A start-up has agreed to carry blood between a city's transfusion centre and its hospitals, where traffic can hold up a van for an hour. It needs a six-rotor delivery drone that flies a stored route, lands, leaves an insulated carton on the ground with nobody attending, and flies home.

Clinic staff load the carton without lifting the aircraft or reaching under it. The carton must ride out of the rain and stay put if power is lost. Because the route crosses streets and houses, the drives must be able to be cut both at the aircraft and from afar, and a failed aircraft must come down slowly and upright. Between sites it travels in a van, with its propellers on.

The first aircraft are wanted in service soon, and details will change after the first months of flying. Winters are hard. This is a middle-priced professional machine: cost matters, but less than safe delivery.

| Need | Target or limit |
|---|---|
| Aircraft a year | 60 |
| Parcel | 5 kg, in the centre's carton of 390 x 306 x 215 mm |
| Take-off mass with parcel | 25 kg at most, the limit of the operating permit |
| Time in the air with parcel, leaving a fifth of the charge | at least 20 min |
| Width over turning rotors | 2.8 m at most |
| Floor space in the van | 2.2 x 1.9 m at most |
| Free fall of the carton at delivery | 350 mm at most |
| Level touchdown, fully loaded | 1.5 m/s, fit to fly on |
| Air temperature | -25 to +35 °C, with rain or snow |

The designer's answer:

**What the parcel and the permit ask**

Five kilograms of blood is only a fifth of the permitted mass; batteries and structure decide the rest. I budget 19.9 kg for the empty aircraft. The parts as designed add up to about 20.7 kg and the wiring to about 1 kg more, 26.7 kg with the parcel, so I size power, arms and legs for 27.5 kg and return to the excess at the end.

**Rotors between the span and the clock**

At 27.5 kg each rotor lifts 270 N / 6 = 45 N. With 30 in (762 mm) propellers the ideal power is 1.7 kW, and at about 60 % overall efficiency the aircraft draws 2.88 kW. Two packs of 44.4 V and 13 Ah hold 1.15 kWh; four fifths of that lasts 19 minutes, 20 at 26.7 kg and 22 at the permitted 25 kg. Packs of 18 Ah would give 25 minutes, but make an aircraft that is already too heavy 2.1 kg heavier.

Hover power rises as the propeller shrinks. A 22 in propeller would make a handier aircraft but cut the 22 minutes to 16. A 36 in one, with the same gap between tips, would span 2.92 m. The 30 in propellers stand on a circle of 850 mm radius, which leaves about 88 mm between neighbouring tips and spans 2.46 m.

Each propeller sits directly on an outrunner motor. Hover takes about 1.65 N m against 2.2 continuous. At 3,800 rpm a rotor gives 122 N for 4.5 N m, the motor's peak, so full thrust is 2.7 times the weight. Each motor leans 3 degrees about its arm. At 0.85 m that adds 45 N x sin 3° x 0.85 m = 2.0 N m to the rotor's own yaw torque and more than doubles the steering.

**A hole through the middle**

The carton could hang under the body. It would then fly in the rain, and staff would load it between the skids. I put the bay through the centre instead: the carton goes in from above, under a hinged cowl, and leaves through the open belly. Its centre lies 10 mm from the rotors' centre, so dropping 49 N shifts the balance by only 0.5 N m. The packs sit on either side.

The frame must therefore carry the arms' moments round a 407 x 323 mm opening. Two 1.5 mm rings of 7075 aluminium stand 40 mm apart, joined by ten 1 mm webs. A single 3 mm plate, as heavy as both rings, would have less than a five-hundredth of the bending stiffness. Carbon plate would save nearly half the rings' weight, but aluminium takes pressed-in nuts and is laser-cut from stock sheet, so a change is a new cutting file.

**Arms that fold with their leads whole**

Unplugging six arms would put six high-current connectors into daily use. Folding them down fails too: the motor sits 420 mm beyond the joint, and the joint is only 406 mm above the ground. So each arm swings sideways by 90 degrees about an upright pin. With the propellers laid across their arms, the aircraft then takes about 1.91 x 1.68 m.

Full thrust bends the joint with 122 N x 420 mm = 51 N m. An M5 screw under the tube, 48 mm from the flange's upper edge, sees 1.1 kN of that and is tightened to 4 kN, so the faces stay shut. A sprung latch is the second lock. Disc springs give about 2 N m of friction, so a folded arm stays where it is put.

The arms are bought carbon tube, 30 x 26 mm, bonded into milled 7075 fold halves and 6061 motor mounts. All six arms use the same pieces.

**Letting go of the carton, and only then**

Two lips reach 20 mm under the carton's long edges. With 24.5 N on a lip's inner edge, 31.5 mm from its shaft, each support asks 0.77 N m. A servo holding both directly would carry 1.5 N m all flight, above its 1 N m continuous rating. Instead it turns a double crank with two rods. Shut, the crank lies 6 degrees past centre and the rods' heels meet, so the weight holds the supports shut without power. To open, friction and the push of the cowl's foam pads aside, the servo needs at most 2 x 22 N x 11 mm = 0.5 N m of its 3.2. The lips then swing back behind the runners that guide the carton down.

**Legs as springs**

Each undercarriage is a splayed U of flat oval tube: carbon legs, 36 x 14 x 2 mm, and an aluminium skid. In a 1.5 m/s landing the skids slide outward and the legs bend across their flats, at 3 x 100 GPa x 4,592 mm⁴ / (400 mm x (149 mm)²) = 155 N/mm. A quarter of 27.5 kg then presses with 67 N + sqrt((67 N)² + m v² k) = 1.6 kN. Over 150 mm that is 240 N m, or 370 MPa against the tube's 500. Turned edge-on, the same tube would be over four times stiffer; the force would double to 3.3 kN and the stress rise to 440 MPa. Printed nylon sockets between the rings hold the legs, and each has a neck that bears directly in the lower ring.

**Covers without moulding dies**

Laid-up carbon covers would be lighter but need moulds and hours of hand work. At 60 aircraft I form 1.2 mm ASA sheet and rout its edges. Ribs, ducts, guides and brackets are PA12, printed from powder: many follow the curved skin, and none needs a tool. The shell sits 15 degrees nose-up, so that it flies level when the rotors lean into the cruise. Air enters at the nose and passes the speed controllers under the lower ring.

**Power, cut-offs and wiring**

Loaded hover draws 65 A. Full thrust can draw 6 x 50 A = 300 A, the two packs' joint limit. Each drive has its own 60 A fuse and electronic switch on one power board. A stop button, and a termination unit with its own radio and cell, can each cut all six. A bought parachute for 20 to 30 kg stands behind the nose, and its four-leg bridle is laid out to bring the aircraft down on its skids.

Motor leads run inside the arms through rounded bores. Each has 45 mm of slack, of which folding takes 34. Rubber grommets line the lead holes in the lower ring, and hooks keep the harness off the supports.

**Building and servicing it**

Arm roots, leg sockets, controllers and release go onto the lower ring first. The webs are then bonded in, and the upper ring closes the frame. Trays, avionics, parachute and power board follow, then guides, lower shell, tail, undercarriage, arms, upper covers and cowl. Propellers come last. Batteries, avionics and parachute lift out under the cowl, and the release comes out through the belly. The board's screws are reached through holes in the sensor tray, and it leaves by the tail hatch.

**Check against the brief**

- Volume: met in method; no piece needs a moulding die. Cost: not costed; parts and hours have to be priced before release.
- Carton: met for size, with 3 mm to each guide. Loading from above: met.
- Take-off mass: **missed**, at about 25.7 kg before wiring, which adds about 1 kg. Within 25 kg it carries about 3.3 kg. Aluminium rings and ASA covers are the price of an early start, and the first places to save weight. Carbon rings save about 0.7 kg and lighter shells 0.3 kg, at a cost; the cowl must stay grooved ASA, so that the parachute can tear it open. How carbon rings hold the nuts that are now pressed in, and what the shells are made of, has to be worked out. The second clamp screws below add almost 0.1 kg, so 0.8 kg must still come off. Whatever the printed parts don't yield of it leaves the parcel short of 5 kg. That would still be a miss: more must then come off the frame, or the start-up be asked about a lighter parcel.
- Time in the air: 20 minutes by calculation at 26.7 kg, with nothing in hand, and 22 at 25 kg; to be tested. So is whether each pack of 13 Ah and 2.75 kg can deliver its 150 A.
- Width: met, 2.46 m of 2.8. Van space: met, 1.91 x 1.68 m of 2.2 x 1.9.
- Carton's fall: met, 286 mm of 350. Stored route and unattended delivery: autopilot, landing camera and rangefinder are aboard, but to be tested.
- Touchdown: **missed** by calculation, and to be tested once mended. The legs have a margin of 1.35, but the socket's neck may be marked by the ring's edge and must be inspected after a hard landing. If it takes the leg's moment alone, 240 N m / 41.5 mm = 5.8 kN on 50 x 1.5 mm makes 77 MPa, too much for printed nylon. The socket's boss in the upper ring takes the same force on 42 x 1.5 mm, at 92 MPa. Aluminium strips 2.5 mm thick, under the lower window's outer edge and on top of the upper one's inner edge, must spread this over 3.5 and 4 mm, at 33 and 34 MPa. Everything aboard then feels 1.62 kN / 6.88 kg = 235 m/s². A lip may take 0.6 kN on its inner edge. In 1.5 mm sheet that would be about 280 MPa at its fold, and the alloy yields at about 160; the lips are of 2.5 mm sheet, which brings this to 100 MPa. The same load bends the lip's 8 mm shaft with 42 N m, and with the twist that makes about 580 MPa, where 7075 would yield at 500. Both shafts are therefore of 17-4PH steel, hardened to yield at no less than 1,000. The release rods are then pressed with 0.5 kN each, but pinned at both ends, 154 mm long and 3 mm thick, they buckle at 0.39. They must be 4 mm thick, which gives 0.92 kN, with longer pivot screws and bushes, and the landing tests must show that they don't buckle. The arms also press their joints downward with about 0.6 kg x 235 m/s² x 0.42 m = 59 N m. There the clamp screw has a lever of only 6 mm and holds 24 N m, so the joints may gape. Each needs a second clamp screw, as far above the tube as the first is below, where its lever is 58 mm; that is one more to undo before folding, and the open cowl must stop a few degrees sooner to clear the rear ones. Where these screws swing to when undone, clear of cowl, tail and bridle, has to be worked out.
- Parcel held without power: met by the crank.
- Cut-offs and slow, upright descent: to be tested, above all the parachute's way out through the cowl.
- Cold, heat and rain: to be tested, with packs, motors and controllers measured in loaded hover at 35 °C. The packs have heaters and the cowl's latches allow for shrinkage, but the shell is only a rain roof; belly and inlet stay open. The tests must show that spray doesn't wet the carton, and the bare power board must be coated.
- Vibration: a known weakness. With the frame's give, the arms may ring anywhere from 20 to 58 Hz, which takes in the rotors' 38 Hz in hover. Propellers must be balanced and the arms measured in flight. Until then it may fly only over empty ground, and if, once the rings are carbon, they ring near the rotors' speed in hover, with the carton or without, the tubes or the frame must be stiffened, at some weight.

The model that follows doesn't have the second clamp screws, the thicker rods, the strips at the leg windows, the power board's coating, the carbon rings or the lighter shells yet. It can't be released for service until they are made, the loaded aircraft is within 25 kg, the arms are known to ring clear of hover, and the parachute, the cut-offs and all else still to be tested have passed.

design.py (build123d, millimetres) builds the pieces and their assembly, and ends with product, the parts list, where each made piece names the folder of its shop programs. Its other words: bodies: what moves as one, the first standing still; joins: how the copies of a body hold; joints: a tree, each at 0 in the pose drawn; after: joints that move first; holds_by: the pair that keeps a setting, or hand, or load; stops: copies that meet at the end of a range; loops: pins that close a linkage; springs: their two ends; cables: drawn only; order: each copy with the way it comes from, and how far; show: about six seconds of the product at work; comes_out: pulls right out; in_place: wound, tied or threaded where it sits; yearly: how many are made in a year; spec: the ratings, loads, sizes and flows of such a product; turn: leaves its place by turning; drives: what moves each axis; tools: tool points with their payload; balances: it walks, flies, swims or balances. Part 1 of 4:

FILE: design.py
"""Six-rotor delivery drone with a parcel bay through its middle. The nose is -x, port is -y."""
import functools
import math
from itertools import accumulate

from build123d import *


# Rotors
ROTOR_R = 850
ARM_Z = 406
CANT = 3  # each motor leans about its arm, to the side that adds to its yaw torque
ARMS = [  # name, bearing, turn (1 is anticlockwise from above), direction of the blades
    ("rear starboard", 30, 1, 66),
    ("starboard", 90, -1, 11),
    ("front starboard", 150, 1, 154),
    ("front port", 210, -1, 157),
    ("port", 270, 1, 85),
    ("rear port", 330, -1, 49),
]
PROP_R, PROP_PITCH = 381, 254
PROP_HUB_D, PROP_HUB_H, PROP_PILOT, PROP_PCD, CAP_T = 40, 10, 10, 23, 2
BLADE_BOLTS, BLADE_GRIP = 70, 30
BLADE = [(12, 24, 8), (32, 27, 7.5), (60, 42, 7), (100, 60, 6.5), (145, 66, 6), (200, 61, 5), (260, 50, 4), (320, 37, 3), (362, 26, 2.2), (PROP_R, 15, 1.6)]  # radius, chord, thickness
MOTOR_D, MOTOR_H, MOTOR_PCD, MOTOR_SHAFT = 98, 30, 40, 12
MOTOR_BEARING_D, MOTOR_BEARING_W, MOTOR_BEARINGS_Z = 21, 5, (2.5, 17.5)

TUBE_D, TUBE_WALL = 30, 2
SOCKET_D, SOCKET_BORE, CABLE_BORE, CABLE_EDGE, LEAD_IN = 35, 30.3, 24, 2, 0.5  # glass beads in the epoxy keep its line of 0.15 even
ROOT_R, ROOT_SIDE, ROOT_PITCH, ROOT_WINDOW, ROOT_CORNER, ROOT_EDGE = 330, 46, 37, (28, 32), 8.5, 3
ROOT_THREAD, ROOT_DRILL, ROOT_BORE, ROOT_SLIT = 9, 12, 30.1, 2
FOLD_R, FOLD_ANGLE, FLANGE_D, FLANGE_T, FLANGE_NOTCH, FLANGE_CORNER = 430, 90, 44, 12, 18, 2.6
FORK_SOCKET, TONGUE_SOCKET, TUBE_STOP, DOWEL_X = 56, 40, 3, 24
FORK_STOP = 10
HINGE_Y, HINGE_PIN, KNUCKLE_R, FORK_H, TONGUE_H, BUSH_FLANGE = 27.5, 6, 6, 38, 18, 1
FOLD_BUSH_D, TUBE_PIN = 8, 2.5
SLEEVE_L, DISC, DISC_T, DISCS_H = 10, (12.5, 6.2), 0.7, 1.5
CLAMP_Z, CLAMP_LUG, CLAMP_SLOT, CLAMP_SEAT, BARREL_X, BARREL_D = -26, (15, 6), 5.5, (9, 1.5), -6.5, 8
CLAMP_SCREW, CLAMP_PITCH, CLAMP_OPEN = (5, 20), 0.8, 4 * 360
SWIVEL_ANGLE, SWIVEL_RANGE = 90, (180, 140)  # the undone screw hangs down; it swings on to the fork's socket or, at the rear, to the tail
FORK_GAP = TONGUE_H + 2 * BUSH_FLANGE + 0.1
LATCH_X, LATCH_Y, LATCH_PIN, LATCH_T, LATCH_LUGS_H, LATCH_ANGLE = 7, -26, 4, 10, 24.8, 16
FOLD_BOLT_L, LATCH_PIN_L = 40, 25
FORK = (-1, FORK_H, FORK_GAP, KNUCKLE_R, FORK_SOCKET, FORK_STOP, HINGE_PIN, (-FLANGE_T - 5, 180))  # as fold_half takes them
TONGUE = (1, TONGUE_H, 0, HINGE_Y - FLANGE_NOTCH, TONGUE_SOCKET, TUBE_STOP, FOLD_BUSH_D, (DOWEL_X, 90))
LATCH_BORE, LATCH_TAIL_Y, SPRING_POCKET_D, SPRING_POCKET = 4.05, -27, 8, 3
LATCH_PLAY, HEEL_X, HEEL_W, HEEL_H = 0.25, (0.5, LATCH_X), 4.8, 3
SPRING_D, SPRING_WIRE, SPRING_FREE = 7.5, 0.8, 17
SPRING_L = -LATCH_TAIL_Y + SPRING_POCKET - SOCKET_D / 2
MOUNT_MOUTH, MOUNT_STOP, MOUNT_NECK, MOUNT_DOWEL = 64, 31, 28, 50  # back from the motor's axis
LEAD_HOLE, LEAD_Z, MOTOR_PLUG = 14, -3, 13  # the motor's round MT60 plug passes before the slit grommet goes in
LEAD_COIL = (60, 10, 80, 3)  # start, radius, pitch and turns of the lead in the arm: 45 of slack, of which folding takes 34
PAD_D, PAD_Z, PAD_T, PAD_ARC, PAD_WINDOW, CHANNEL_W, CHANNEL_CORNER = 52, 18, 4, 110, (31, 22), 24.5, 4.5
MOUNT_RIB = [(-MOUNT_NECK, SOCKET_D / 2), (-10, 15), (20, 15)]
MOUNT_TAPER = [(-16, -5), (24, 10)]
STUB_FROM, STUB_TO = ROOT_R - ROOT_SIDE / 2, FOLD_R - FORK_STOP
TUBE_FROM, TUBE_TO = FOLD_R + TUBE_STOP, ROTOR_R - MOUNT_STOP

# Parcel and bay
PARCEL, PARCEL_Z, BAY_X, BAY_PLAY = (390, 306, 215), 286, 10, 4
GUIDE_T, GUIDE_LEG, GUIDE_Z, GUIDE_FOOT, LINER_T = 3, 26, (284, 380, 482), 14, 0.8
GUIDE_TAIL_T, GUIDE_FLARE = 2, (10, 18)
RUNNER_W, RUNNER_AT, RUNNER_PLAY, RUNNER_RAMP = 5, 16, 3, 10
BAY = (PARCEL[0] / 2 + BAY_PLAY, PARCEL[1] / 2 + BAY_PLAY)
LINER_Z, LINER_BACK = (385, 480), 8
BULKHEAD_X, BULKHEAD_W, BULKHEAD_Z, BULKHEAD_FLANGE, SHEET_T, SHEET_R = 212, 350, 314, 21, 1.5, 1.5
BULKHEAD_SCREW, BULKHEAD_RELIEF = (14, 110), (15, 5)
BULKHEAD_WINDOWS = [(-105, 346, 76, 34), (112, 346, 62, 34)]
SHAFT_Y, SHAFT_Z, SHAFT_SIDE = 164.5, 325, 8
SHAFT_L = 2 * BULKHEAD_X - 1.8
LIP_X, LIP_L, LIP_REACH, LIP_PITCH, LIP_CORNER, LIP_T, LIP_R = 88, 146, 20, 55, 4, 2.5, 3
LEVER_L, LEVER_T, LEVER_HUB, CRANK_R, ROD_T, PIVOT_BUSH_D = 35, 6, 17, 11, 3, 5.5
SERVO_Z, SERVO_X, HORN_FACE = SHAFT_Z + LEVER_L, -BULKHEAD_X - SHEET_T - 2.5, 17
LINK_X = SERVO_X + HORN_FACE
SERVO_CASE, SERVO_MID, SERVO_HOLES = (40.4, 20), -10.1, (49.5, 10)  # standard servo case
RELEASE_ANGLE, PAST_CENTRE, ROD_W, ROD_EYE_R, ROD_HEEL, ROD_CORNER = 144, 6, 6, 6, 14, 1
SENSOR_Y, SENSOR_Z = (-SHAFT_Y, SHAFT_Y, 55), 346

RING_T, RING_GAP, WEB_T, TAB_L, TAB_NOSE, DRIVER_HOLE = 1.5, 40, 1, 20, 2.5, 7
FLOOR_Z = ARM_Z - RING_GAP / 2
UNDER_Z, DECK_Z = FLOOR_Z - RING_T, FLOOR_Z + RING_GAP + RING_T
RING_QUARTER = [(321, 156), (296, 199), (274, 252), (150, 305), (26, 356)]
WEB_L = {"bay side": 396, "bay end": 312, "outer end": 276, "outer side": 168}
WEB_BACK, OUTER_END_X, OUTER_SIDE = 10, 314, (109, 308, 24)
SPACER_D = 8
GROMMET_R, GROMMET_HOLE = 287, 20
BATTERY, BATTERY_AT, TRAY_T, TRAY_H, TRAY_PAD = (214, 114, 72), (-23, 233), 1, 20, 3
TRAY_IN, TRAY_FLANGES, TRAY_WINDOW = (BATTERY[0] + 1, BATTERY[1] + 1), (200, 100), (64, 70)
TRAY_RIVETS, STRAP_PITCH = (184, 80), 110
INLET_AT, INLET_PITCH, INLET = (155, 212), 46, (34, 16)
UNIT_GRIP, FOOT_T = 13, 5  # what a unit's screws clamp: its case, or its feet
HOOK_X, HOOK_Y, HOOK, HOOK_T, HOOK_W = (204, 20, -150), 171.5, (30.5, 62.5), 3, 8
ESC_X, ESC_Y, ESC, ESC_PITCH = (118, 52, -112), 258, (36, 76, 18), 40
ESC_SOCKETS, ESC_CAN = 9.5, -28  # supply and motor at the inner end, CAN in and out at the sides
BOARD, BOARD_CORNER, BOARD_X, BOARD_T, BOARD_HOLES, BOARD_STANDOFF = (88, 180), 4, 279, 2, (52, 168), 10
BOARD_OUTLETS = [(x, s * 72) for s in (1, -1) for x in (-28, 0, 28)]
XT60_PINS, POLE_PIN, POLE_D, POLE_H = (7.2, 4.5), 8, 14, 30  # pitch and hole; the packs' single-pole plugs pass the grommets one by one
BOARD_INLETS = [(x, s * 9) for x in (-15, -34) for s in (1, -1)]  # plus, plus, minus, minus
PILOT_X, PILOT_HOLES, DAMPER_H, DAMPER_THREAD = 264, (34, 84), 10, 3.5
PORT, PORT_PITCH, JACK_D = (7.5, 4), 9.4, 4  # the avionics' latching sockets and MMCX jacks
BOX_AT, BOX_PITCH = (268, 90), 50
CHUTE_X, CHUTE, CHUTE_HOLES = -249, (72, 130, 158), (44, 144)
BRIDLE_EYE = (14, 4)

# Undercarriage
SKID_Y, SPLAY, RAKE, CORNER_X = 384, 22, 6, 277
OVAL, OVAL_WALL = (36, 14), 1
LEG_WALL, PLUG_L, PLUG_RELIEF = 2, 42, 0.8
SKID_Z = (OVAL[0] - OVAL[1]) / 2 * math.cos(math.radians(SPLAY)) + OVAL[1] / 2
LEG_TOP, ELBOW_L, SPIGOT_L, PLUG_HEAD, SOCKET_ROOF = 436, 42, 30, 10, 8  # in the plane of the legs
LEG_RUN = LEG_TOP / math.cos(math.radians(RAKE))
LEG_L, SKID_L = LEG_RUN - ELBOW_L - PLUG_HEAD, 2 * (CORNER_X - ELBOW_L)
LEG_X = CORNER_X - LEG_TOP * math.tan(math.radians(RAKE))
LEG_Y, LEG_SPACERS, LEG_BOSS_Y, LEG_BOSS = 228, 68, 218, (42, 22)
LEG_SOCKET = [(0, (80, 39), 3, 16), (RING_GAP, (60, 34), -3, 10)]  # at mouth and top: height, size, shift outboard, corner
LEG_EAR_D, LEG_EAR_WEB = 18, 12
LEG_WINDOW, LEG_WINDOW_Y, LEG_WINDOW_R, LEG_NECK_H, LEG_NECK_PLAY = (50, 23), 236.5, 11, 4, 0.3  # the lower ring's seat for the socket's neck
LEG_HOLES, LEG_HOLE_D, POD_ON_LEG = (212, 378), 6, 246

WALL, SEAM, BOND = 1.2, 0.6, 0.12
POD = Plane((0, 0, 426)).rotated((0, 15, 0))  # the pod flies level when the rotors lean into the cruise
COWL = Plane((0, 0, 494)).rotated((0, 13, 0))
TAIL = Plane((360, 0, ARM_Z), x_dir=(0, 1, 0), z_dir=(1, 0, 0)).rotated((0, 6, 0))
POD_ROWS = [  # along the pod, half width, and the heights of shoulder, spine, chine and belly
    (-388, 85, 20, 20, -58, -58),
    (-378, 142, 37, 37, -89, -89),
    (-358, 202, 57, 57, -119, -119),
    (-325, 259, 80, 80, -142, -142),
    (-275, 306, 106, 110, -154, -156),
    (-205, 344, 131, 143, -160, -180),
    (-115, 370, 146, 164, -163, -198),
    (-15, 381, 153, 173, -155, -191),
    (85, 383, 150, 168, -143, -172),
    (175, 373, 141, 156, -131, -142),
    (250, 345, 130, 142, -116, -116),
    (305, 295, 120, 126, -96, -96),
    (345, 220, 110, 113, -76, -76),
    (375, 120, 100, 100, -57, -57),
]
POD_UPPER = [(0, 1), (0.18, 1), (0.33, 1), (0.4, 0.95), (0.46, 0.55), (0.52, 0.15), (0.6, 0), (0.72, 0), (0.84, 0), (0.93, 0), (0.985, 0), (1, 0)]  # share of the half width, share of the spine
POD_LOWER = [(0.95, 0), (0.895, 0), (0.85, 0.35), (0.79, 0.85), (0.7, 1.1), (0.58, 1.1), (0.42, 1.05), (0.22, 1), (0, 1)]  # share of the half width, share of the belly
POD_HALF, POD_WAIST, TAIL_SEAM = 385, (0.994, 0.15), 222
BELLY_X, BELLY, ROUTED_CORNER = 44, (450, 396), 6.5
TAIL_BELLY = [(BELLY[1] / 2, -150), (BELLY[1] / 2, -99.5), (130, -106), (60, -108.5)]
TAIL_WINDOW = [(40, -104), (100, -102.5), (100, -59.5), (35, -64.5)]
FRONT_SLOT, REAR_SLOT = (70, 20, -208, 255, 14), (34, 32, 282, -74, 100)  # for the legs: size, place and angle
ARM_HOLE, ARM_NOTCH, LAMP_HOLE = 39, 44, 12.5
MOUTH, MOUTH_Z, MOUTH_LIP, MOUTH_DRAFT = (556, 94), -14, 11, 3
MOUTH_FRONT, MOUTH_APEX, MOUTH_BACK, MOUTH_R = -392, -362, -272, 300
CHIN = [(188, -60), (168, -98), (156, -134)]
DUCT_T, INSERT_T, INSERT_H, INSERT_ANGLE = 3, 1, 90, 80
EYE, EYE_Z, EYE_X = (36, 24), -110, -375
BROW = [(-339, -175), (-308, 0), (-339, 175)]
RECESS_X, RECESS, RECESS_Z = 290, (84, 200), 292
PANEL_HALF = [(62, -122), (122, -98), (156, -52), (165, -12), (165, 4)]
SERVICE_Z, SERVICE = 13, (BOARD[1] + 8, 68)
SWITCH_AT, SWITCH_SEAT_D, SWITCH_PROUD = (-43, 392), 26, 4  # bearing and height
HINGES_Y, HINGE_W, HINGE_PITCH, HINGE_LEAF, HINGE_OFF, COWL_ANGLE = 102, 32, 20, 10.5, 4.5, 90
PANEL_SCREWS, TAIL_LAMP_Z, PANEL_T = (-36, -84), -8, 1
STUDS, STUDS_Y, STUD_L, CUP_D = [(-303, 8), (-243, 36)], 169, 12, 20  # along the cowl, height of the seat
POST_X, POST_PITCH, POST_FOOT, STUD_FLOAT, STUD_RAMP = -232, 28, 4, 2, (4.2, 2)
ANTENNA_AT, ANTENNA_D, ANTENNA_H = (-53, 180, 100), 34, 41
BEACON_X = 40
TEAR_X, TEAR_Y, TEAR_CUTTER, TEAR_SKIN = (-332, -205), 135, 3, 0.4  # the parachute's flap in the cowl
PRESSER_X, PRESSER_Y, PRESSER_L, PRESSER_T, PRESSER_SQUEEZE = 90, 50, 110, 20, 8
SEAL_X, SEAL_T, SEAL_SQUEEZE = (-280, 315), 2.5, 0.9
RIBS = {"front": (-152, -152, (436, 506)), "rear": (178, 212, (338, 420))}  # x of web and pad, the pad's heights
RIB_SCREWS, RIB_ARCH = (246, 264), 280
PAD_L, PAD_SCREWS, PAD_EDGE, CHIN_SCREW_Y, BOSS_L = 84, 56, 10, 24, 11  # the shell's screws
NOSE_SCREWS, TAIL_SCREWS = [(-300, s * 11) for s in (1, -1)], (292, 305)

INSIDE = -WALL - BOND
LOW = (Align.CENTER, Align.CENTER, Align.MIN)
HIGH = (Align.CENTER, Align.CENTER, Align.MAX)
SIDES = (1, -1)  # starboard, port
CORNERS = [(1, 1), (-1, 1), (-1, -1), (1, -1)]


def turned(angle):
    return Location((0, 0, 0), (0, 0, angle))


def polar(r, angle):
    return r * math.cos(math.radians(angle)), r * math.sin(math.radians(angle))


def grid(centre, pitch):
    return [(centre[0] + a * pitch[0] / 2, centre[1] + b * pitch[1] / 2) for a, b in CORNERS]


def point(place, *local):
    return (place * Location(local)).position


def way(place, *local):
    return point(place, *local) - place.position


# Where things stand on the frame
ARM_PLACES = [Location((0, 0, ARM_Z), (0, 0, arm[1])) for arm in ARMS]
GEAR = Plane((0, SKID_Y, SKID_Z)).rotated((90 + SPLAY, 0, 0))  # starboard; y runs up between the legs
ROOT_SCREWS = [tuple(point(a, *p, 0))[:2] for a in ARM_PLACES for p in grid((ROOT_R, 0), (ROOT_PITCH, ROOT_PITCH))]
PINCH_SCREWS = [spot for k, spot in enumerate(ROOT_SCREWS) if k % 4 < 2]  # across the roots' slits
GUIDE_SCREWS = grid((BAY_X, 0), [2 * (b + GUIDE_FOOT) for b in BAY])
BULKHEAD_SCREWS = grid((0, 0), (2 * (BULKHEAD_X + BULKHEAD_SCREW[0]), 2 * BULKHEAD_SCREW[1]))
BRIDLE_EYES = BULKHEAD_SCREWS[1:3]
SOCKET_SCREWS = [(a * LEG_X + s * LEG_SPACERS / 2, b * LEG_Y) for a, b in CORNERS for s in SIDES]
SPACERS = SOCKET_SCREWS + GUIDE_SCREWS + BULKHEAD_SCREWS
DECK_SCREWS = [spot for spot in ROOT_SCREWS + SOCKET_SCREWS + BULKHEAD_SCREWS if spot not in PINCH_SCREWS + BRIDLE_EYES]
WEB_PLACES = {
    "bay side": [Location((BAY_X, s * (BAY[1] + WEB_BACK), 0)) for s in SIDES],
    "bay end": [Location((BAY_X + s * (BAY[0] + WEB_BACK), 0, 0), (0, 0, 90)) for s in SIDES],
    "outer end": [Location((s * OUTER_END_X, 0, 0), (0, 0, 90)) for s in SIDES],
    "outer side": [Location((a * OUTER_SIDE[0], b * OUTER_SIDE[1], 0), (0, 0, -a * b * OUTER_SIDE[2])) for a, b in CORNERS],
}
ESCS = [(x, ESC_Y) for x in ESC_X] + [(x, -ESC_Y) for x in ESC_X[::-1]]
ESC_SCREWS = [(x, y + s * ESC_PITCH / 2) for x, y in ESCS for s in SIDES]
INLETS = [(INLET_AT[0], s * INLET_AT[1]) for s in SIDES]
GROMMETS = [polar(GROMMET_R, arm[1]) for arm in ARMS] + INLETS
BATTERIES = [(BATTERY_AT[0], s * BATTERY_AT[1]) for s in SIDES]
RIVETS = [p for at in BATTERIES for p in grid(at, TRAY_RIVETS)]
BOARD_SCREWS = grid((0, 0), BOARD_HOLES) + [(0, 0)]
STANDOFFS, DAMPERS = [(BOARD_X + x, y) for x, y in BOARD_SCREWS], grid((PILOT_X, 0), PILOT_HOLES)
HOOKS = [(x, s * HOOK_Y) for s in SIDES for x in HOOK_X]
UNIT_SCREWS = grid((BOX_AT[0], 0), (BOX_PITCH, 2 * BOX_AT[1]))
FOOT_SCREWS = grid((CHUTE_X, 0), CHUTE_HOLES) + grid((INLET_AT[0], 0), (INLET_PITCH, 2 * INLET_AT[1]))
BRACKET_SCREWS = [(rib[0], s * y) for rib in RIBS.values() for s in SIDES for y in RIB_SCREWS]
POST_SCREWS = [(POST_X, a * STUDS_Y + b * POST_PITCH / 2) for a, b in CORNERS]
HANGER_SCREWS = NOSE_SCREWS + [(x, s * HINGES_Y) for s in SIDES for x in TAIL_SCREWS]
HINGE_UP = (COWL.origin - TAIL.origin).dot(COWL.z_dir) / TAIL.y_dir.dot(COWL.z_dir)  # where the cowl's seam crosses the tail face
FIXED_LEAF_SCREWS, COWL_LEAF_SCREWS = ([(s * HINGES_Y + k * HINGE_PITCH / 2, HINGE_UP + up * HINGE_LEAF) for s in SIDES for k in SIDES] for up in (-1, 1))
TAIL_PANEL_SCREWS = [(s * HINGES_Y, z) for s in SIDES for z in PANEL_SCREWS]


# ---------------------------------------------------------------- shell


def pod_section(x, half, shoulder, spine, chine, belly):
    above, below = 2.15 + 0.7 * (x / POD_HALF) ** 2, 2.8
    side = [(f * half, (1 - k) * shoulder * (1 - f**above) ** (1 / above) + k * spine * (1 - 0.1 * f * f)) for f, k in POD_UPPER]
    side.append((POD_WAIST[0] * half, POD_WAIST[1] * chine))  # keeps the widest line on the seam
    side += [(f * half, chine * (1 - f**below) ** (1 / below) + k * (belly - chine)) for f, k in POD_LOWER]
    return side[::-1]


def pod_loft(sections):
    widest = pod_section(*POD_ROWS[7])
    run = [0, *accumulate(math.dist(a, b) for a, b in zip(widest, widest[1:]))]
    halves = [Edge.make_spline([Vector(x, *spot) for spot in spots], [Vector(0, s, 0) for s in SIDES], parameters=run, scale=False) for x, spots in sections]
    with BuildPart() as body:
        loft([Face(Wire([half, half.mirror(Plane.XZ)])) for half in halves])
    return body.part


@functools.cache
def pod_normals():
    sections = [(row[0], pod_section(*row)) for row in POD_ROWS]
    flank = pod_loft(sections).faces().sort_by(Axis.Y)[-1]
    return [(x, [(y, z, flank.normal_at((x, y, z))) for y, z in spots]) for x, spots in sections]


@functools.cache
def pod(grow=0.0):
    """The outer body from which every cover is cut, grown or shrunk by a wall."""
    sections = []
    for x, spots in pod_normals():
        shift = grow * sum(n.X for *_, n in spots) / len(spots)
        rest = lambda n: (grow - shift * n.X) / (1 - n.X**2)
        sections.append((x + shift, [(y and y + n.Y * rest(n), z + n.Z * rest(n)) for y, z, n in spots]))
    with BuildPart() as body:
        add(pod_loft(sections).moved(POD.location))
        split(bisect_by=TAIL.offset(grow), keep=Keep.BOTTOM)
    return body.part


def across_pod(x):
    return Plane(POD.location * Plane.YZ.offset(x).location)


def seen_from(frame, thing):
    """A shape or plane of the aircraft, in the coordinates of a cover."""
    back = frame.location.inverse()
    return Plane(back * thing.location) if isinstance(thing, Plane) else thing.moved(back)


@functools.cache
def on_skin(start, heading):
    """The tangent plane where a line from inside leaves the pod."""
    hits = pod().find_intersection_points(Axis(start, heading))
    at, normal = max(hits, key=lambda hit: hit[0].dot(Vector(heading)))
    return Plane(at, z_dir=normal)


def lamp_seat(side):
    return on_skin((-216, 0, 468), (0, side, 0))


def chin_seat():
    return on_skin((-342, 0.1, ARM_Z), (0, 0, -1))


def beacon_seat():
    return on_skin(tuple(point(COWL.location, BEACON_X, 0, 0)), tuple(COWL.z_dir))


def switch_seat():
    return on_skin((0, 0, SWITCH_AT[1]), (*polar(1, SWITCH_AT[0]), 0))


def shell_seats(which, side=1):
    """The four screws of a rib's pad: upper rear, upper front, lower front, lower rear."""
    _, pad_x, (low, high) = RIBS[which]
    return [on_skin((x, 0, z), (0, side, 0)) for x, z in grid((pad_x, (low + high) / 2), (PAD_SCREWS, high - low - 2 * PAD_EDGE))]


def cover_seats(cover):
    owners = {"front": ("upper", "upper", "lower", "lower"), "rear": ("tail", "upper", "lower", "tail")}
    return [seat for s in SIDES for which in RIBS for seat, owner in zip(shell_seats(which, s), owners[which]) if owner == cover]


def surround_seats():
    return [on_skin(tuple(point(POD.location, 0, s * CHIN_SCREW_Y, EYE_Z)), tuple(-POD.x_dir)) for s in SIDES]


def oval(size, at=(0, 0), radius=None, angle=0):
    """A slot, a circle or, with a radius, a rounded rectangle."""
    with BuildSketch() as sketch:
        with Locations(at):
            if radius:
                RectangleRounded(*size, radius, rotation=angle)
            elif size[0] == size[1]:
                Circle(size[0] / 2)
            else:
                SlotOverall(*size, rotation=angle)
    return sketch.sketch


def mouth(grow, shorter=0):
    return oval((MOUTH[0] + 2 * grow - shorter, MOUTH[1] + 2 * grow), (0, MOUTH_Z))


def on_pod(start, heading):
    return POD.to_local_coords(on_skin(tuple(start), tuple(heading)).origin)


def both_sides(half, corners=(), radius=ROUTED_CORNER):
    """A polygon and its mirror image, with room for the router's bit in the corners given by number."""
    with BuildSketch() as sketch:
        Polygon(*half, *[(-a, b) for a, b in half[::-1] if a], align=None)
        if corners:
            fillet([sketch.vertices().sort_by_distance((s * half[k][0], half[k][1], 0))[0] for k in corners for s in SIDES], radius)
    return sketch.sketch


def mouth_notch(s):
    """What the upper (1) or lower (-1) shell loses behind the nose surround, in plan."""
    r, flat = MOUTH[1] / 2 + 7, (MOUTH[0] - MOUTH[1]) / 2
    edge = [(flat * k / 7, r + 22 * (s < 0 and k < 5)) for k in (0.5, 1.5, 2.5, 3.5, 4.5, 5.5, 6.2)] + [(flat + polar(r, angle)[0], polar(r, angle)[1]) for angle in (90, 72, 54, 36, 18, 0)]
    plan = [(y, on_pod(point(POD.location, 0, y, MOUTH_Z + s * z), -POD.x_dir).X) for y, z in edge]
    if s < 0:  # room for the camera
        plan[:1] = [(EYE[0] / 2 + 1, EYE_X + 23), (EYE[0] / 2 + 1, plan[0][1])]
    y, x = plan[-1]
    return both_sides([(flat, MOUTH_FRONT - 20), (y + 30, x - 10), (y + 15, x + 10), *plan[::-1]], [-1] * (s < 0), 12).rotate(Axis.Z, -90)


def openings(cover):
    """What is routed out of a cover while it lies on its rim: the shells in plan, the tail from behind."""
    if cover == "lower":
        return [("belly", oval(BELLY, (BELLY_X, 0), 20)), *[("leg slot", oval(FRONT_SLOT[:2], (FRONT_SLOT[2], s * FRONT_SLOT[3]), angle=s * FRONT_SLOT[4])) for s in SIDES], ("inlet", mouth_notch(-1))]
    if cover == "tail":
        seam = [(y, on_pod(point(COWL.location, 0, y, -SEAM), COWL.x_dir).Z) for y in (335, 290, 240, 165)]
        return [("sensor window", both_sides(TAIL_WINDOW, (1, 2))), ("service hatch", oval(SERVICE, (0, SERVICE_Z), 15)),
                *[("leg slot", oval(REAR_SLOT[:2], (s * REAR_SLOT[2], REAR_SLOT[3]), 8, s * REAR_SLOT[4])) for s in SIDES],
                ("belly", both_sides(TAIL_BELLY, (1,), 12)), ("cowl seam", both_sides([*seam[::-1], (seam[0][0], 120)]))]
    return [("inlet", mouth_notch(1))] if cover == "upper" else []


def drillings(cover):
    """A cover's drilled holes: the plane on the skin, and the diameter."""
    tail = lambda spots, d: [(Plane(point(TAIL.location, *p, 0), z_dir=TAIL.z_dir), d) for p in spots]
    arms = lambda bearing, d: [(Plane(on_skin((0, 0, ARM_Z), out).origin, z_dir=out), d) for out in [(*polar(1, s * bearing), 0) for s in SIDES]]
    screws = [(seat, 3.4) for seat in cover_seats(cover) + surround_seats() * (cover == "lower")]
    if cover == "lower":
        return screws + [(seat, LAMP_HOLE) for seat in (lamp_seat(1), lamp_seat(-1), chin_seat())] + arms(150, ARM_HOLE) + arms(90, ARM_NOTCH)
    if cover == "tail":
        return screws + tail(FIXED_LEAF_SCREWS + TAIL_PANEL_SCREWS, 3.4) + tail([(0, TAIL_LAMP_Z)], LAMP_HOLE) + arms(30, ARM_HOLE) + [(switch_seat(), SWITCH_SEAT_D + 0.5)]
    return tail(COWL_LEAF_SCREWS, 3.4) + [(beacon_seat(), LAMP_HOLE)] + arms(30, ARM_HOLE) if cover == "cowl" else screws


def skin(frame, cover, *bounds):
    """The part of the skin that lies above all the bounding planes, with its openings."""
    with BuildPart() as room:
        add(seen_from(frame, pod(-WALL)))
        for plane in bounds:
            split(bisect_by=seen_from(frame, plane.offset(-2)))
    with BuildPart() as part:
        add(seen_from(frame, pod()))
        for plane in bounds:
            split(bisect_by=seen_from(frame, plane))
        add(room.part, mode=Mode.SUBTRACT)
        for _, outline in openings(cover):
            extrude(outline.moved((Plane.YZ if cover == "tail" else Plane.XY).location), POD_HALF, both=True, mode=Mode.SUBTRACT)
        for plane, d in drillings(cover):
            with Locations(seen_from(frame, plane)):
                Cylinder(d / 2, 1.5 * d, mode=Mode.SUBTRACT)
    return part.part


def brow(shift):
    """The crescent of the nose that stands into the cowl's front edge."""
    with BuildSketch() as sketch:
        with BuildLine():
            arc = ThreePointArc([(x + shift, y) for x, y in BROW])
            Polyline(arc @ 1, (MOUTH_FRONT, BROW[2][1]), (MOUTH_FRONT, BROW[0][1]), arc @ 0)
        make_face()
    return sketch.sketch


COWL_HOLES = [((x, s * STUDS_Y), CUP_D + 0.6) for x, _ in STUDS for s in SIDES] + [((ANTENNA_AT[0], s * ANTENNA_AT[1]), ANTENNA_D + 0.6) for s in SIDES]


def make_lower_shell():
    return skin(POD, "lower", -POD.offset(-SEAM / 2), -across_pod(TAIL_SEAM - SEAM / 2))


def make_upper_shell():
    with BuildPart() as shell:
        add(skin(POD, "upper", POD.offset(SEAM / 2), -across_pod(TAIL_SEAM - SEAM / 2), -COWL.offset(40)))
        with BuildSketch(seen_from(POD, COWL.offset(-SEAM))):
            Rectangle(900, 900)
            add(brow(-SEAM), mode=Mode.SUBTRACT)
        extrude(amount=50, mode=Mode.SUBTRACT)
    return shell.part


def make_tail_cover():
    return skin(POD, "tail", across_pod(TAIL_SEAM + SEAM / 2), -COWL.offset(-SEAM))


@functools.cache
def tear_lines():
    """The axes of the grooves round the parachute's flap: its sides, then its hinge."""
    def below_skin(x, y):
        return COWL.to_local_coords(on_skin(tuple(point(COWL.location, x, y, -20)), tuple(COWL.z_dir)).offset(-TEAR_SKIN - TEAR_CUTTER / 2).origin)

    sides = [[below_skin(TEAR_X[0] + (TEAR_X[1] - TEAR_X[0]) * k / 9, s * TEAR_Y) for k in range(10)] for s in SIDES]
    return [*sides, [below_skin(TEAR_X[1], (TEAR_Y - 2 * TEAR_CUTTER) * k / 15) for k in range(-15, 16, 2)]]


def make_cowl():
    """Over the parachute it is grooved from inside like an airbag's cover. The launcher's lid strikes the free edge behind the brow,
    and two grooves tear back from there at some 40 N each; the studs stay shut, and the cowl goes on holding the parcel down."""
    with BuildPart() as cowl:
        add(skin(COWL, "cowl", COWL))
        with BuildSketch(Plane.XY.offset(-5)):
            add(brow(SEAM))
            for at, d in COWL_HOLES:
                with Locations(at):
                    Circle(d / 2)
        extrude(amount=120, mode=Mode.SUBTRACT)
        for spots in tear_lines():
            groove = Edge.make_spline(spots)
            ways = [groove.tangent_at(spot) for spot in spots]
            loft([Face(Wire.make_circle(TEAR_CUTTER / 2, Plane(spot, x_dir=ahead.cross(ahead.cross(Vector(0, 0, 1))), z_dir=ahead))) for spot, ahead in zip(spots, ways)], mode=Mode.SUBTRACT)
    return cowl.part


def throat(grow):
    """The room inside the air inlet."""
    with BuildPart() as room:
        with BuildSketch(Plane.YZ.offset(MOUTH_FRONT)):
            add(mouth(grow))
        extrude(amount=MOUTH_BACK + grow - MOUTH_FRONT, taper=MOUTH_DRAFT)
        with Locations((MOUTH_APEX + MOUTH_R, 0, 0)):
            Cylinder(MOUTH_R - grow, 200, mode=Mode.SUBTRACT)
        fillet(room.edges().filter_by(Axis.Z), 10 + grow)
        fillet(max(room.faces().filter_by(GeomType.CYLINDER), key=lambda face: face.area).edges().sort_by(SortBy.LENGTH)[-1], 2.5 + grow)
    return room.part


def surround_outline():
    with BuildSketch() as sketch:
        add(mouth(MOUTH_LIP))
        Polygon(*CHIN[::-1], *[(-y, z) for y, z in CHIN], align=None)
        fillet(sketch.vertices().filter_by(lambda v: v.Y < -65 and abs(v.X) < 200), 12)
    return sketch.sketch


def surround_windows():
    return [("camera window", oval([e + 1 for e in EYE], (0, EYE_Z))), ("inlet", mouth(-0.6, 7))]


def nose_patch(outline, outer, inner):
    """What lies between two skins within an outline that is seen from ahead."""
    with BuildPart() as patch:
        with BuildSketch(Plane.YZ.offset(MOUTH_FRONT)):
            add(outline)
        extrude(amount=MOUTH_BACK - MOUTH_FRONT)
        add(seen_from(POD, pod(outer)), mode=Mode.INTERSECT)
        add(seen_from(POD, pod(inner)), mode=Mode.SUBTRACT)
    return patch.part


def make_nose_surround():
    return nose_patch(surround_outline() - [window for _, window in surround_windows()], BOND + WALL, BOND)


@functools.cache
def make_inlet_duct_port():
    with BuildPart() as duct:
        add(throat(DUCT_T))
        add(seen_from(POD, pod(-WALL / 2)), mode=Mode.INTERSECT)
        add(nose_patch(mouth(1.6, 7) - mouth(-8), 0, INSIDE))
        add(throat(0), mode=Mode.SUBTRACT)
        with BuildSketch(Plane.YZ.offset(MOUTH_FRONT)):
            add(mouth(-13))
        extrude(amount=140, mode=Mode.SUBTRACT)
        split(bisect_by=Plane.XZ.offset(BOND / 2))
    return duct.part


def make_inlet_duct_starboard():
    return other_hand(make_inlet_duct_port())


INSERT_R = MOUTH_R - DUCT_T - BOND


def make_nose_insert():
    """The dark wall in the inlet: it keeps rain off the parachute and leaves an air way at each end."""
    with BuildPart() as insert:
        with BuildSketch(Plane.XZ):
            with Locations((INSERT_R - INSERT_T / 2, 0)):
                Rectangle(INSERT_T, INSERT_H)
        revolve(axis=Axis.Z, revolution_arc=INSERT_ANGLE)
    return insert.part


def make_tail_panel():
    with BuildPart() as panel:
        with BuildSketch() as outline:
            Polygon(*PANEL_HALF, *[(-y, z) for y, z in PANEL_HALF[::-1]], align=None)
            fillet(outline.vertices().filter_by(lambda v: v.Y < 0), 60)
            with Locations(*[(s * HINGES_Y, HINGE_UP) for s in SIDES]):
                RectangleRounded(HINGE_W + 2, 2 * HINGE_LEAF + 11, 2, mode=Mode.SUBTRACT)
            with Locations(*TAIL_PANEL_SCREWS):
                Circle(3.4 / 2, mode=Mode.SUBTRACT)
            with Locations((0, TAIL_LAMP_Z)):
                Circle(LAMP_HOLE / 2, mode=Mode.SUBTRACT)
        extrude(amount=PANEL_T)
    return panel.part


def lining(blank, thickness, frame=Plane.XY):
    """What of a blank lies against the inside of the skin, to be bonded there."""
    with BuildPart() as pad:
        add(blank)
        add(seen_from(frame, pod(INSIDE)), mode=Mode.INTERSECT)
        if thickness:
            add(seen_from(frame, pod(INSIDE - thickness)), mode=Mode.SUBTRACT)
    return pad.part


def other_hand(shape):
    with BuildPart() as part:
        add(shape)
        mirror(about=Plane.XZ, mode=Mode.REPLACE)
    return part.part


@functools.cache
def rib(which):
    """It stands on the upper ring, and the covers are screwed to its pad on both sides of their seams."""
    x, pad_x, (low, high) = RIBS[which]
    with BuildPart() as pad:
        with BuildSketch(Plane.XZ.offset(-300)):
            with Locations((pad_x, (low + high) / 2)):
                RectangleRounded(PAD_L, high - low, 8)
        extrude(amount=-100)
    with BuildPart() as web:
        with BuildSketch(Plane.YZ.offset(x)):
            Polygon((RIB_SCREWS[0], DECK_Z), (310, DECK_Z), (335, low + 8), (400, low + 8), (400, high - 8), (345, high - 8), (310, DECK_Z + 28), (RIB_SCREWS[0], DECK_Z + 20), align=None)
            with Locations((RIB_ARCH, DECK_Z)):  # over the webs' tabs
                Circle(2 * TAB_NOSE, mode=Mode.SUBTRACT)
        extrude(amount=2, both=True)
    with BuildPart() as part:
        with BuildSketch(Plane.XY.offset(DECK_Z)):
            with Locations((x, sum(RIB_SCREWS) / 2)):
                SlotCenterToCenter(RIB_SCREWS[1] - RIB_SCREWS[0], 11, rotation=90)
        extrude(amount=12)
        add(web.part & pod(INSIDE - 1.25))
        add(lining(pad.part, 2.5))
        with Locations(*[seat.offset(-BOSS_L) for seat in shell_seats(which)]):
            Cylinder(3.5, BOSS_L - 2.5, align=LOW)
            Cylinder(2.3 / 2, BOSS_L, align=LOW, mode=Mode.SUBTRACT)
        with Locations(*[(x, y, DECK_Z) for y in RIB_SCREWS]):
            Cylinder(2.3 / 2, 10, align=LOW, mode=Mode.SUBTRACT)
    return part.part


def make_front_rib_starboard():
    return rib("front")


def make_front_rib_port():
    return other_hand(rib("front"))


def make_rear_rib_starboard():
    return rib("rear")


def make_rear_rib_port():
    return other_hand(rib("rear"))


def make_nose_bracket():
    """It holds the forward camera, and the chin to the lower ring"""
    with BuildPart() as bracket:
        with BuildSketch(Plane.XZ):
            Polygon((-292, UNDER_Z), (-324, UNDER_Z), (-350, 414), (-366, 414), (-366, 404), (-330, UNDER_Z - 11), (-292, UNDER_Z - 11), align=None)
        extrude(amount=EYE[0] / 2 + 5, both=True)
        with Locations((-350, 0, ARM_Z)):
            Box(84, EYE[0] + 2, 80, mode=Mode.SUBTRACT)
        with BuildSketch(across_pod(EYE_X - 10)):
            add(oval([e + 8 for e in EYE], (0, EYE_Z)))
        extrude(amount=52)
        with Locations(*surround_seats()):
            Cylinder(4.5, BOSS_L, align=HIGH)
            Cylinder(2.3 / 2, BOSS_L - 1, align=HIGH, mode=Mode.SUBTRACT)
        with BuildSketch(across_pod(EYE_X - 10)):
            add(oval([e + 0.4 for e in EYE], (0, EYE_Z)))
        extrude(amount=60, mode=Mode.SUBTRACT)
        add(pod(INSIDE), mode=Mode.INTERSECT)
        with Locations(*[(*p, UNDER_Z) for p in NOSE_SCREWS]):
            Hole(2.3 / 2, 12)
    return bracket.part


def make_tail_bracket():
    """It carries a cowl hinge and the tail panel from the lower ring"""
    face = TAIL.offset(-WALL)
    on_face = lambda up, back: (point(face.location, 0, up, -back).X, point(face.location, 0, up, -back).Z)
    top, foot = HINGE_UP - 3, TAIL_SCREWS[0] - 6
    with BuildPart() as bracket:
        with BuildSketch(Plane.XZ):
            Polygon((foot, UNDER_Z), (foot, UNDER_Z - 11), (318, UNDER_Z - 11), on_face(-60, 10), on_face(-91, 10), on_face(-91, 0), on_face(top, 0), on_face(top, 11), (324, UNDER_Z), align=None)
        extrude(amount=5, both=True)
        with BuildSketch(face):
            with Locations((0, top - 9)):
                Rectangle(HINGE_W, 18)
        extrude(amount=-11)
        with Locations(*[(x, 0, UNDER_Z) for x in TAIL_SCREWS]):
            Hole(2.3 / 2, 12)
        with BuildSketch(face):
            with Locations(*[(0, z) for z in PANEL_SCREWS], *[(s * HINGE_PITCH / 2, HINGE_UP - HINGE_LEAF) for s in SIDES]):
                Circle(2.3 / 2)
        extrude(amount=-11, mode=Mode.SUBTRACT)
    return bracket.part


@functools.cache
def make_hinge_doubler_starboard():
    face = TAIL.offset(-WALL - BOND / 2)
    with BuildPart() as block:
        with Locations(face.location * Location((HINGES_Y, HINGE_UP + 24, 0))):
            Box(HINGE_W, 40, 11, align=HIGH)
    with BuildPart() as tongue:
        with Locations(face.location * Location((HINGES_Y, HINGE_UP + 50, -5))):
            Box(HINGE_W + 18, 80, 45, align=HIGH)
    with BuildPart() as doubler:
        add(block.part & pod(INSIDE).moved(Location(TAIL.z_dir * 2 * BOND - TAIL.y_dir * 1.5)))
        add(lining(tongue.part, 2.5))
        with BuildSketch(face):
            with Locations(*COWL_LEAF_SCREWS[:2]):
                Circle(2.3 / 2)
        extrude(amount=-12, mode=Mode.SUBTRACT)
    return doubler.part


def make_hinge_doubler_port():
    return other_hand(make_hinge_doubler_starboard())


@functools.cache
def make_stud_cups_starboard():
    """Two dimples, flush with the cowl, for its quarter-turn studs."""
    with BuildPart() as flange:
        with BuildSketch(Plane.XY.offset(-20)):
            with Locations(((STUDS[0][0] + STUDS[1][0]) / 2, STUDS_Y)):
                SlotCenterToCenter(STUDS[1][0] - STUDS[0][0], CUP_D + 10)
        extrude(amount=100)
    with BuildPart() as cups:
        for x, seat in STUDS:
            with Locations((x, STUDS_Y, seat - 2)):
                Cylinder(CUP_D / 2, 40, align=LOW)
        add(seen_from(COWL, pod(BOND)), mode=Mode.INTERSECT)
        add(lining(flange.part, 2.5, COWL))
        for x, seat in STUDS:
            with Locations((x, STUDS_Y, seat)):
                Cylinder(CUP_D / 2 - 1.5, 40, align=LOW, mode=Mode.SUBTRACT)
                Cylinder(12.2 / 2, 10, mode=Mode.SUBTRACT)
    return cups.part


def make_stud_cups_port():
    return other_hand(make_stud_cups_starboard())


def make_latch_post():
    """The cowl's studs pass through its slots, and as they turn a ramp draws the cowl onto its seal"""
    (front, low), (rear, high) = [(x, seat - STUD_L) for x, seat in STUDS]
    side = lambda x, z: (point(COWL.location, x, 0, z).X, point(COWL.location, x, 0, z).Z)
    with BuildPart() as post:
        with BuildSketch(Plane.XZ):
            Polygon((POST_X - 14, DECK_Z), (POST_X + 14, DECK_Z), side(rear + 18, low), side(rear + 18, high + 4), side(rear - 14, high + 4), side(front + 16, low + 4),
                    side(front - 12, low + 4), side(front - 12, low), side(front + 14, low), side(rear - 6, low - 8), align=None)
            Polygon(side(rear - 22, low + 5), side(rear + 12, low + 1), side(rear + 12, high), side(rear - 11, high), align=None, mode=Mode.SUBTRACT)
            Polygon((POST_X - 7, DECK_Z + 14), (POST_X + 10, DECK_Z + 14), side(rear + 13, low - 14), side(rear, low - 14), align=None, mode=Mode.SUBTRACT)
        extrude(amount=8, both=True)
        for x, seat in STUDS:
            with BuildSketch(COWL.offset(seat - STUD_L - 1)):
                with Locations((x, 0)):
                    SlotCenterToCenter(2 * STUD_FLOAT, 6.2)  # the cowl is 2 mm shorter at -25 C
                    SlotOverall(13 + 2 * STUD_FLOAT, 3.2)
            extrude(amount=6, mode=Mode.SUBTRACT)
            with BuildSketch(COWL.location * Location((x, 0, seat - STUD_L)) * Plane.YZ.location):
                Polygon((-STUD_RAMP[0], 0), (0, -0.5), (STUD_RAMP[0], 0), (0, STUD_RAMP[1]), align=None)
            extrude(amount=7 + STUD_FLOAT, both=True, mode=Mode.SUBTRACT)
        with BuildSketch(Plane((POST_X, 0, DECK_Z))):
            RectangleRounded(28, POST_PITCH + 10, 4)
            with GridLocations(0, POST_PITCH, 1, 2):
                Circle(3.4 / 2, mode=Mode.SUBTRACT)
        extrude(amount=POST_FOOT)
    return post.part


@functools.cache
def make_antenna_base_starboard():
    x, y, top = ANTENNA_AT
    with BuildPart() as flange:
        with Locations((x, y, top)):
            Cylinder(ANTENNA_D / 2 + 8, 100)
    with BuildPart() as base:
        with Locations((x, y, top)):
            Cylinder(ANTENNA_D / 2, 28, align=HIGH)
        add(lining(flange.part, 2.5, COWL))
        with Locations((x, y, top - 3)):
            Cylinder(ANTENNA_D / 2 - 2, 40, align=HIGH, mode=Mode.SUBTRACT)
            Cylinder(5, 10, mode=Mode.SUBTRACT)
            with GridLocations(20, 0, 2, 1):
                Cylinder(3.4 / 2, 10, mode=Mode.SUBTRACT)
    return base.part


def make_antenna_base_port():
    return other_hand(make_antenna_base_starboard())


def make_switch_seat():
    """Bonded into the tail's port shoulder, it gives the stop button and its nut flat faces."""
    with BuildPart() as flange:
        Cylinder(SWITCH_SEAT_D / 2 + 5, 30)
    with BuildPart() as seat:
        with Locations((0, 0, SWITCH_PROUD)):
            Cylinder(SWITCH_SEAT_D / 2, SWITCH_PROUD + 6, align=HIGH)
        chamfer(seat.edges().group_by(Axis.Z)[-1], 1)
        add(lining(flange.part, 2.5, switch_seat()))
        Hole(16.5 / 2)
    return seat.part


TRAY_UNITS = {"camera": (-50, 22), "rangefinder": (45, 22)}  # y, diameter of the threaded neck

def make_sensor_tray():
    """The recess under the tail, bonded round its window."""
    with BuildPart() as flange:
        with BuildSketch(Plane.XY.offset(230)):
            add(oval((RECESS[0] + 16, RECESS[1] + 16), (RECESS_X, 0), 14))
        extrude(amount=RECESS_Z - 232)
    with BuildPart() as tray:
        with BuildSketch(Plane.XY.offset(RECESS_Z + 2)):
            add(oval((RECESS[0] + 4, RECESS[1] + 4), (RECESS_X, 0), 10))
        extrude(amount=-60)
        add(pod(INSIDE - 1.25), mode=Mode.INTERSECT)
        add(lining(flange.part, 2.5))
        with BuildSketch(Plane.XY.offset(RECESS_Z)):
            add(oval(RECESS, (RECESS_X, 0), 8))
        extrude(amount=-70, mode=Mode.SUBTRACT)
        for y, d in TRAY_UNITS.values():
            with Locations((RECESS_X, y, RECESS_Z)):
                Cylinder(d / 2 + 0.25, 10, mode=Mode.SUBTRACT)
        with Locations(*[(*spot, RECESS_Z) for spot in STANDOFFS]):  # a driver reaches the power board's screws
            Cylinder(DRIVER_HOLE / 2, 10, mode=Mode.SUBTRACT)
    return tray.part


def seam_band(low, high, spare=0):
    with BuildPart() as band:
        with Locations((sum(SEAL_X) / 2, 300, (low + high) / 2)):
            Box(SEAL_X[1] - SEAL_X[0] + spare, 250 + spare, high - low)
    return band.part


@functools.cache
def make_cowl_seal_starboard():
    """Its foot sticks inside the shell, and the cowl squeezes its lip by a quarter. The shell is a rain roof only: belly and inlet stay open."""
    with BuildPart() as seal:
        add(seam_band(-9, 5))
        add(seen_from(COWL, pod(SEAL_SQUEEZE - WALL)), mode=Mode.INTERSECT)
        add(seen_from(COWL, pod(INSIDE - SEAL_T)), mode=Mode.SUBTRACT)
        add(seam_band(-10, 0, 2) - seen_from(COWL, pod(INSIDE)), mode=Mode.SUBTRACT)
    return seal.part


def make_cowl_seal_port():
    return other_hand(make_cowl_seal_starboard())


def make_hold_down_pad():
    """Foam under the cowl that presses the parcel onto its supports"""
    xs = [PRESSER_X + k * PRESSER_L / 2 for k in (-1, 0, 1)]
    roof = [(x, on_skin((x, PRESSER_Y, ARM_Z), (0, 0, 1)).origin.Z + INSIDE) for x in xs]
    foot = PARCEL_Z + PARCEL[2] - PRESSER_SQUEEZE
    with BuildPart() as pad:
        with BuildSketch():
            with BuildLine():
                ThreePointArc(roof)
                Polyline(roof[2], (xs[2] - 10, foot), (xs[0] + 10, foot), roof[0])
            make_face()
        extrude(amount=PRESSER_T, dir=(0, 0, 1))
    return pad.part


# ---------------------------------------------------------------- centre frame


def web_tabs(kind):
    count = round(WEB_L[kind] / 90)
    return [(k - (count - 1) / 2) * (WEB_L[kind] - 2 * TAB_L) / (count - 1) for k in range(count)]


def ring(slot_play, holes, windows):
    """The arms' moments pass round the bay through two such plates and the webs between them."""
    half = RING_QUARTER + [(-x, y) for x, y in RING_QUARTER[::-1]]
    with BuildPart() as plate:
        with BuildSketch() as outline:
            Polygon(*half, *[(-x, -y) for x, y in half], align=None)
            fillet(outline.vertices(), 8)
            add(oval([2 * (b + GUIDE_T + LINER_T + 0.7) for b in BAY], (BAY_X, 0), 3), mode=Mode.SUBTRACT)
            with Locations(*[place * Location((x, 0, 0)) for kind, places in WEB_PLACES.items() for place in places for x in web_tabs(kind)]):
                Rectangle(TAB_L + slot_play, WEB_T + slot_play, mode=Mode.SUBTRACT)
            for d, spots in [(4.5, ROOT_SCREWS + SPACERS), *holes]:
                with Locations(*spots):
                    Circle(d / 2, mode=Mode.SUBTRACT)
            for x, y, length, width, radius in windows:
                with Locations(*{(x, y), (x, -y)}):
                    RectangleRounded(length, width, radius, mode=Mode.SUBTRACT)
        extrude(amount=RING_T)
    return plate.part


def leg_y(z):
    return SKID_Y - (z - SKID_Z) * math.tan(math.radians(SPLAY))


def make_lower_ring():
    return ring(0.25, [(3.4, STANDOFFS + HANGER_SCREWS + HOOKS), (4.2, ESC_SCREWS), (GROMMET_HOLE, GROMMETS), (DRIVER_HOLE, BRACKET_SCREWS)],
                [*[(s * LEG_X, LEG_WINDOW_Y, *LEG_WINDOW, LEG_WINDOW_R) for s in SIDES], (-58, 238, 62, 108, 14), (2, 223, 42, 78, 12), (84, 198, 96, 30, 12), (-160, 219, 44, 72, 12),
                 (-268, 70, 56, 84, 14), (271, 39, 60, 58, 12)])


def make_upper_ring():
    """A hole or window lies over every screw that is driven from between the rings."""
    dowels = [polar(ROOT_R + ROOT_PITCH / 2, arm[1]) for arm in ARMS]
    return ring(0.8, [(3.4, DAMPERS + BRACKET_SCREWS + dowels), (3.3, RIVETS), (4.2, POST_SCREWS + UNIT_SCREWS + FOOT_SCREWS), (DRIVER_HOLE, STANDOFFS + HANGER_SCREWS), (6, HOOKS[0::3] + HOOKS[2::3])],
                [*[(s * LEG_X, LEG_BOSS_Y, LEG_BOSS[0] + 0.6, LEG_BOSS[1] + 0.6, 5) for s in SIDES], (*BATTERY_AT, STRAP_PITCH + 44, BATTERY[1] + 8, 8),
                 (*INLET_AT, INLET[0] + 1.5, INLET[1] + 1.5, 2), (-162, 207, 50, 46, 12), (105, 235, 34, 96, 12), (CHUTE_X, 0, 44, 110, 14), (PILOT_X, 0, 56, 62, 12), (BOX_AT[0] - 1, BOX_AT[1], 36, 50, 10)])


def web(kind):
    length = WEB_L[kind]
    count = round(length / 46)
    with BuildPart() as plate:
        with BuildSketch() as outline:
            Rectangle(length, RING_GAP)
            with Locations(*[(x, 0) for x in web_tabs(kind)]):
                Rectangle(TAB_L, RING_GAP + 2 * RING_T - 0.4)
                with Locations((0, RING_GAP / 2 + RING_T - 0.2)):  # noses lead into the upper ring while a comb holds the webs upright
                    Trapezoid(TAB_L, TAB_NOSE, 45, align=(Align.CENTER, Align.MIN))
            chamfer(outline.vertices().group_by(Axis.Y)[0], 0.5)
            with GridLocations(length / count, 0, count, 1):
                SlotOverall(32, 24, mode=Mode.SUBTRACT)
        extrude(amount=WEB_T)
    return plate.part


def make_bay_side_web():
    return web("bay side")


def make_bay_end_web():
    return web("bay end")


def make_outer_end_web():
    return web("outer end")


def make_outer_side_web():
    return web("outer side")


def make_cable_hook():
    """It hangs from the lower ring and keeps the harness off the parcel supports"""
    middle = (HOOK_W + HOOK[0]) / 2
    with BuildPart() as hook:
        with BuildSketch(Plane.YZ):
            with Locations((middle, 0)):
                RectangleRounded(HOOK[0] + 2 * HOOK_T, 2 * (HOOK[1] + HOOK_T), 2 * HOOK_T)
                RectangleRounded(HOOK[0], 2 * HOOK[1], HOOK_T, mode=Mode.SUBTRACT)
                Rectangle(HOOK[0], 13, align=(Align.MIN, Align.CENTER), mode=Mode.SUBTRACT)  # the leads snap in over the outer leg
            Rectangle(2 * HOOK[0], 2 * HOOK[1], align=Align.MIN, mode=Mode.SUBTRACT)
            Rectangle(HOOK_W, BOSS_L, align=(Align.CENTER, Align.MAX))
        extrude(amount=HOOK_W / 2, both=True)
        Hole(2.3 / 2, BOSS_L - 1.5)
    return hook.part


def make_battery_tray():
    with BuildPart() as tray:
        for plane, width, length in ((Plane.YZ, TRAY_IN[1], TRAY_FLANGES[0]), (Plane.XZ, TRAY_IN[0], TRAY_FLANGES[1])):
            with BuildSketch(plane):
                with Locations((0, TRAY_H)):
                    RectangleRounded(width + 2 * TRAY_T, 2 * TRAY_H, 2 * TRAY_T)
                    RectangleRounded(width, 2 * (TRAY_H - TRAY_T), TRAY_T, mode=Mode.SUBTRACT)
                    Rectangle(2 * width, 2 * TRAY_H, align=(Align.CENTER, Align.MIN), mode=Mode.SUBTRACT)
            extrude(amount=length / 2, both=True)
        with BuildSketch():
            RectangleRounded(*TRAY_WINDOW, 12)
            with Locations(*grid((0, 0), TRAY_RIVETS)):
                Circle(3.3 / 2)
        extrude(amount=TRAY_T, mode=Mode.SUBTRACT)
    return tray.part


def make_battery_pad():
    with BuildPart() as pad:
        with BuildSketch():
            RectangleRounded(BATTERY[0] - 6, BATTERY[1] - 6, 6)
            RectangleRounded(*TRAY_WINDOW, 12, mode=Mode.SUBTRACT)
        extrude(amount=TRAY_PAD)
    return pad.part


# ---------------------------------------------------------------- arms


def socket_bore(mouth_x, stop_x, through_x=None, d=SOCKET_BORE):
    """The seat of a 30 mm tube, along x: lead-in, shoulder and cable way."""
    inward = math.copysign(LEAD_IN, stop_x - mouth_x)
    end = [(stop_x, 0)] if through_x is None else [(stop_x, CABLE_BORE / 2), (through_x, CABLE_BORE / 2), (through_x, 0)]
    with BuildPart() as bore:
        with BuildSketch():
            Polygon((mouth_x, 0), (mouth_x, d / 2 + LEAD_IN), (mouth_x + inward, d / 2), (stop_x, d / 2), *end, align=None)
        revolve(axis=Axis.X)
    return bore.part


def make_arm_root():
    """Two screws draw its slit shut on the stub and a third pins it, so that a stub comes out and frees the covers."""
    with BuildPart() as root:
        Box(ROOT_SIDE, ROOT_SIDE, RING_GAP)
        fillet(root.edges().filter_by(Axis.Z), ROOT_EDGE)
        for plane in (Plane.XY, Plane.XZ):
            with BuildSketch(plane):
                RectangleRounded(*ROOT_WINDOW, ROOT_CORNER)
            extrude(amount=ROOT_SIDE, both=True, mode=Mode.SUBTRACT)
        add(socket_bore(ROOT_SIDE / 2, -ROOT_SIDE, -ROOT_SIDE - 1, ROOT_BORE), mode=Mode.SUBTRACT)
        for face in (Plane.XY.offset(RING_GAP / 2), Plane.YX.offset(RING_GAP / 2)):
            with Locations(face), GridLocations(ROOT_PITCH, ROOT_PITCH, 2, 2):
                Hole(4 / 2, ROOT_THREAD)
                Hole(3.3 / 2, ROOT_DRILL)
        with Locations((ROOT_PITCH / 2, 0, RING_GAP / 2)):
            Hole(3 / 2, 8)
        with Locations(*grid((0, 0), (ROOT_PITCH, ROOT_PITCH))[:2]):
            Hole(4 / 2)
            Cylinder(4.5 / 2, RING_GAP, align=LOW, mode=Mode.SUBTRACT)
        with Locations((0, ROOT_SIDE / 2, 0)):
            Box(ROOT_SIDE, ROOT_SIDE, ROOT_SLIT, mode=Mode.SUBTRACT)
    return root.part


def tube(length, holes):
    """Along x, with holes in one wall at (x, angle from the top, screw size)."""
    with BuildPart() as part:
        with BuildSketch(Plane.YZ):
            Circle(TUBE_D / 2)
            Circle(TUBE_D / 2 - TUBE_WALL, mode=Mode.SUBTRACT)
        extrude(amount=length)
        for x, angle, screw in holes:
            with Locations(Location((x, 0, 0), (angle, 0, 0))):
                Cylinder(screw / 2 + 0.1, TUBE_D, align=LOW, mode=Mode.SUBTRACT)
    return part.part


STUB_HOLES = [(ROOT_R + ROOT_PITCH / 2 - STUB_FROM, 0, 3), (FOLD_R - FLANGE_T - 5 - STUB_FROM, 180, TUBE_PIN)]
TUBE_HOLES = [(DOWEL_X - TUBE_STOP, 90, TUBE_PIN)] + [(ROTOR_R - MOUNT_DOWEL - TUBE_FROM, angle, TUBE_PIN) for angle in (CANT, 90 - CANT)]  # one outer hole for each cant


def make_stub_tube():
    return tube(STUB_TO - STUB_FROM, STUB_HOLES)


def make_arm_tube():
    return tube(TUBE_TO - TUBE_FROM, TUBE_HOLES)
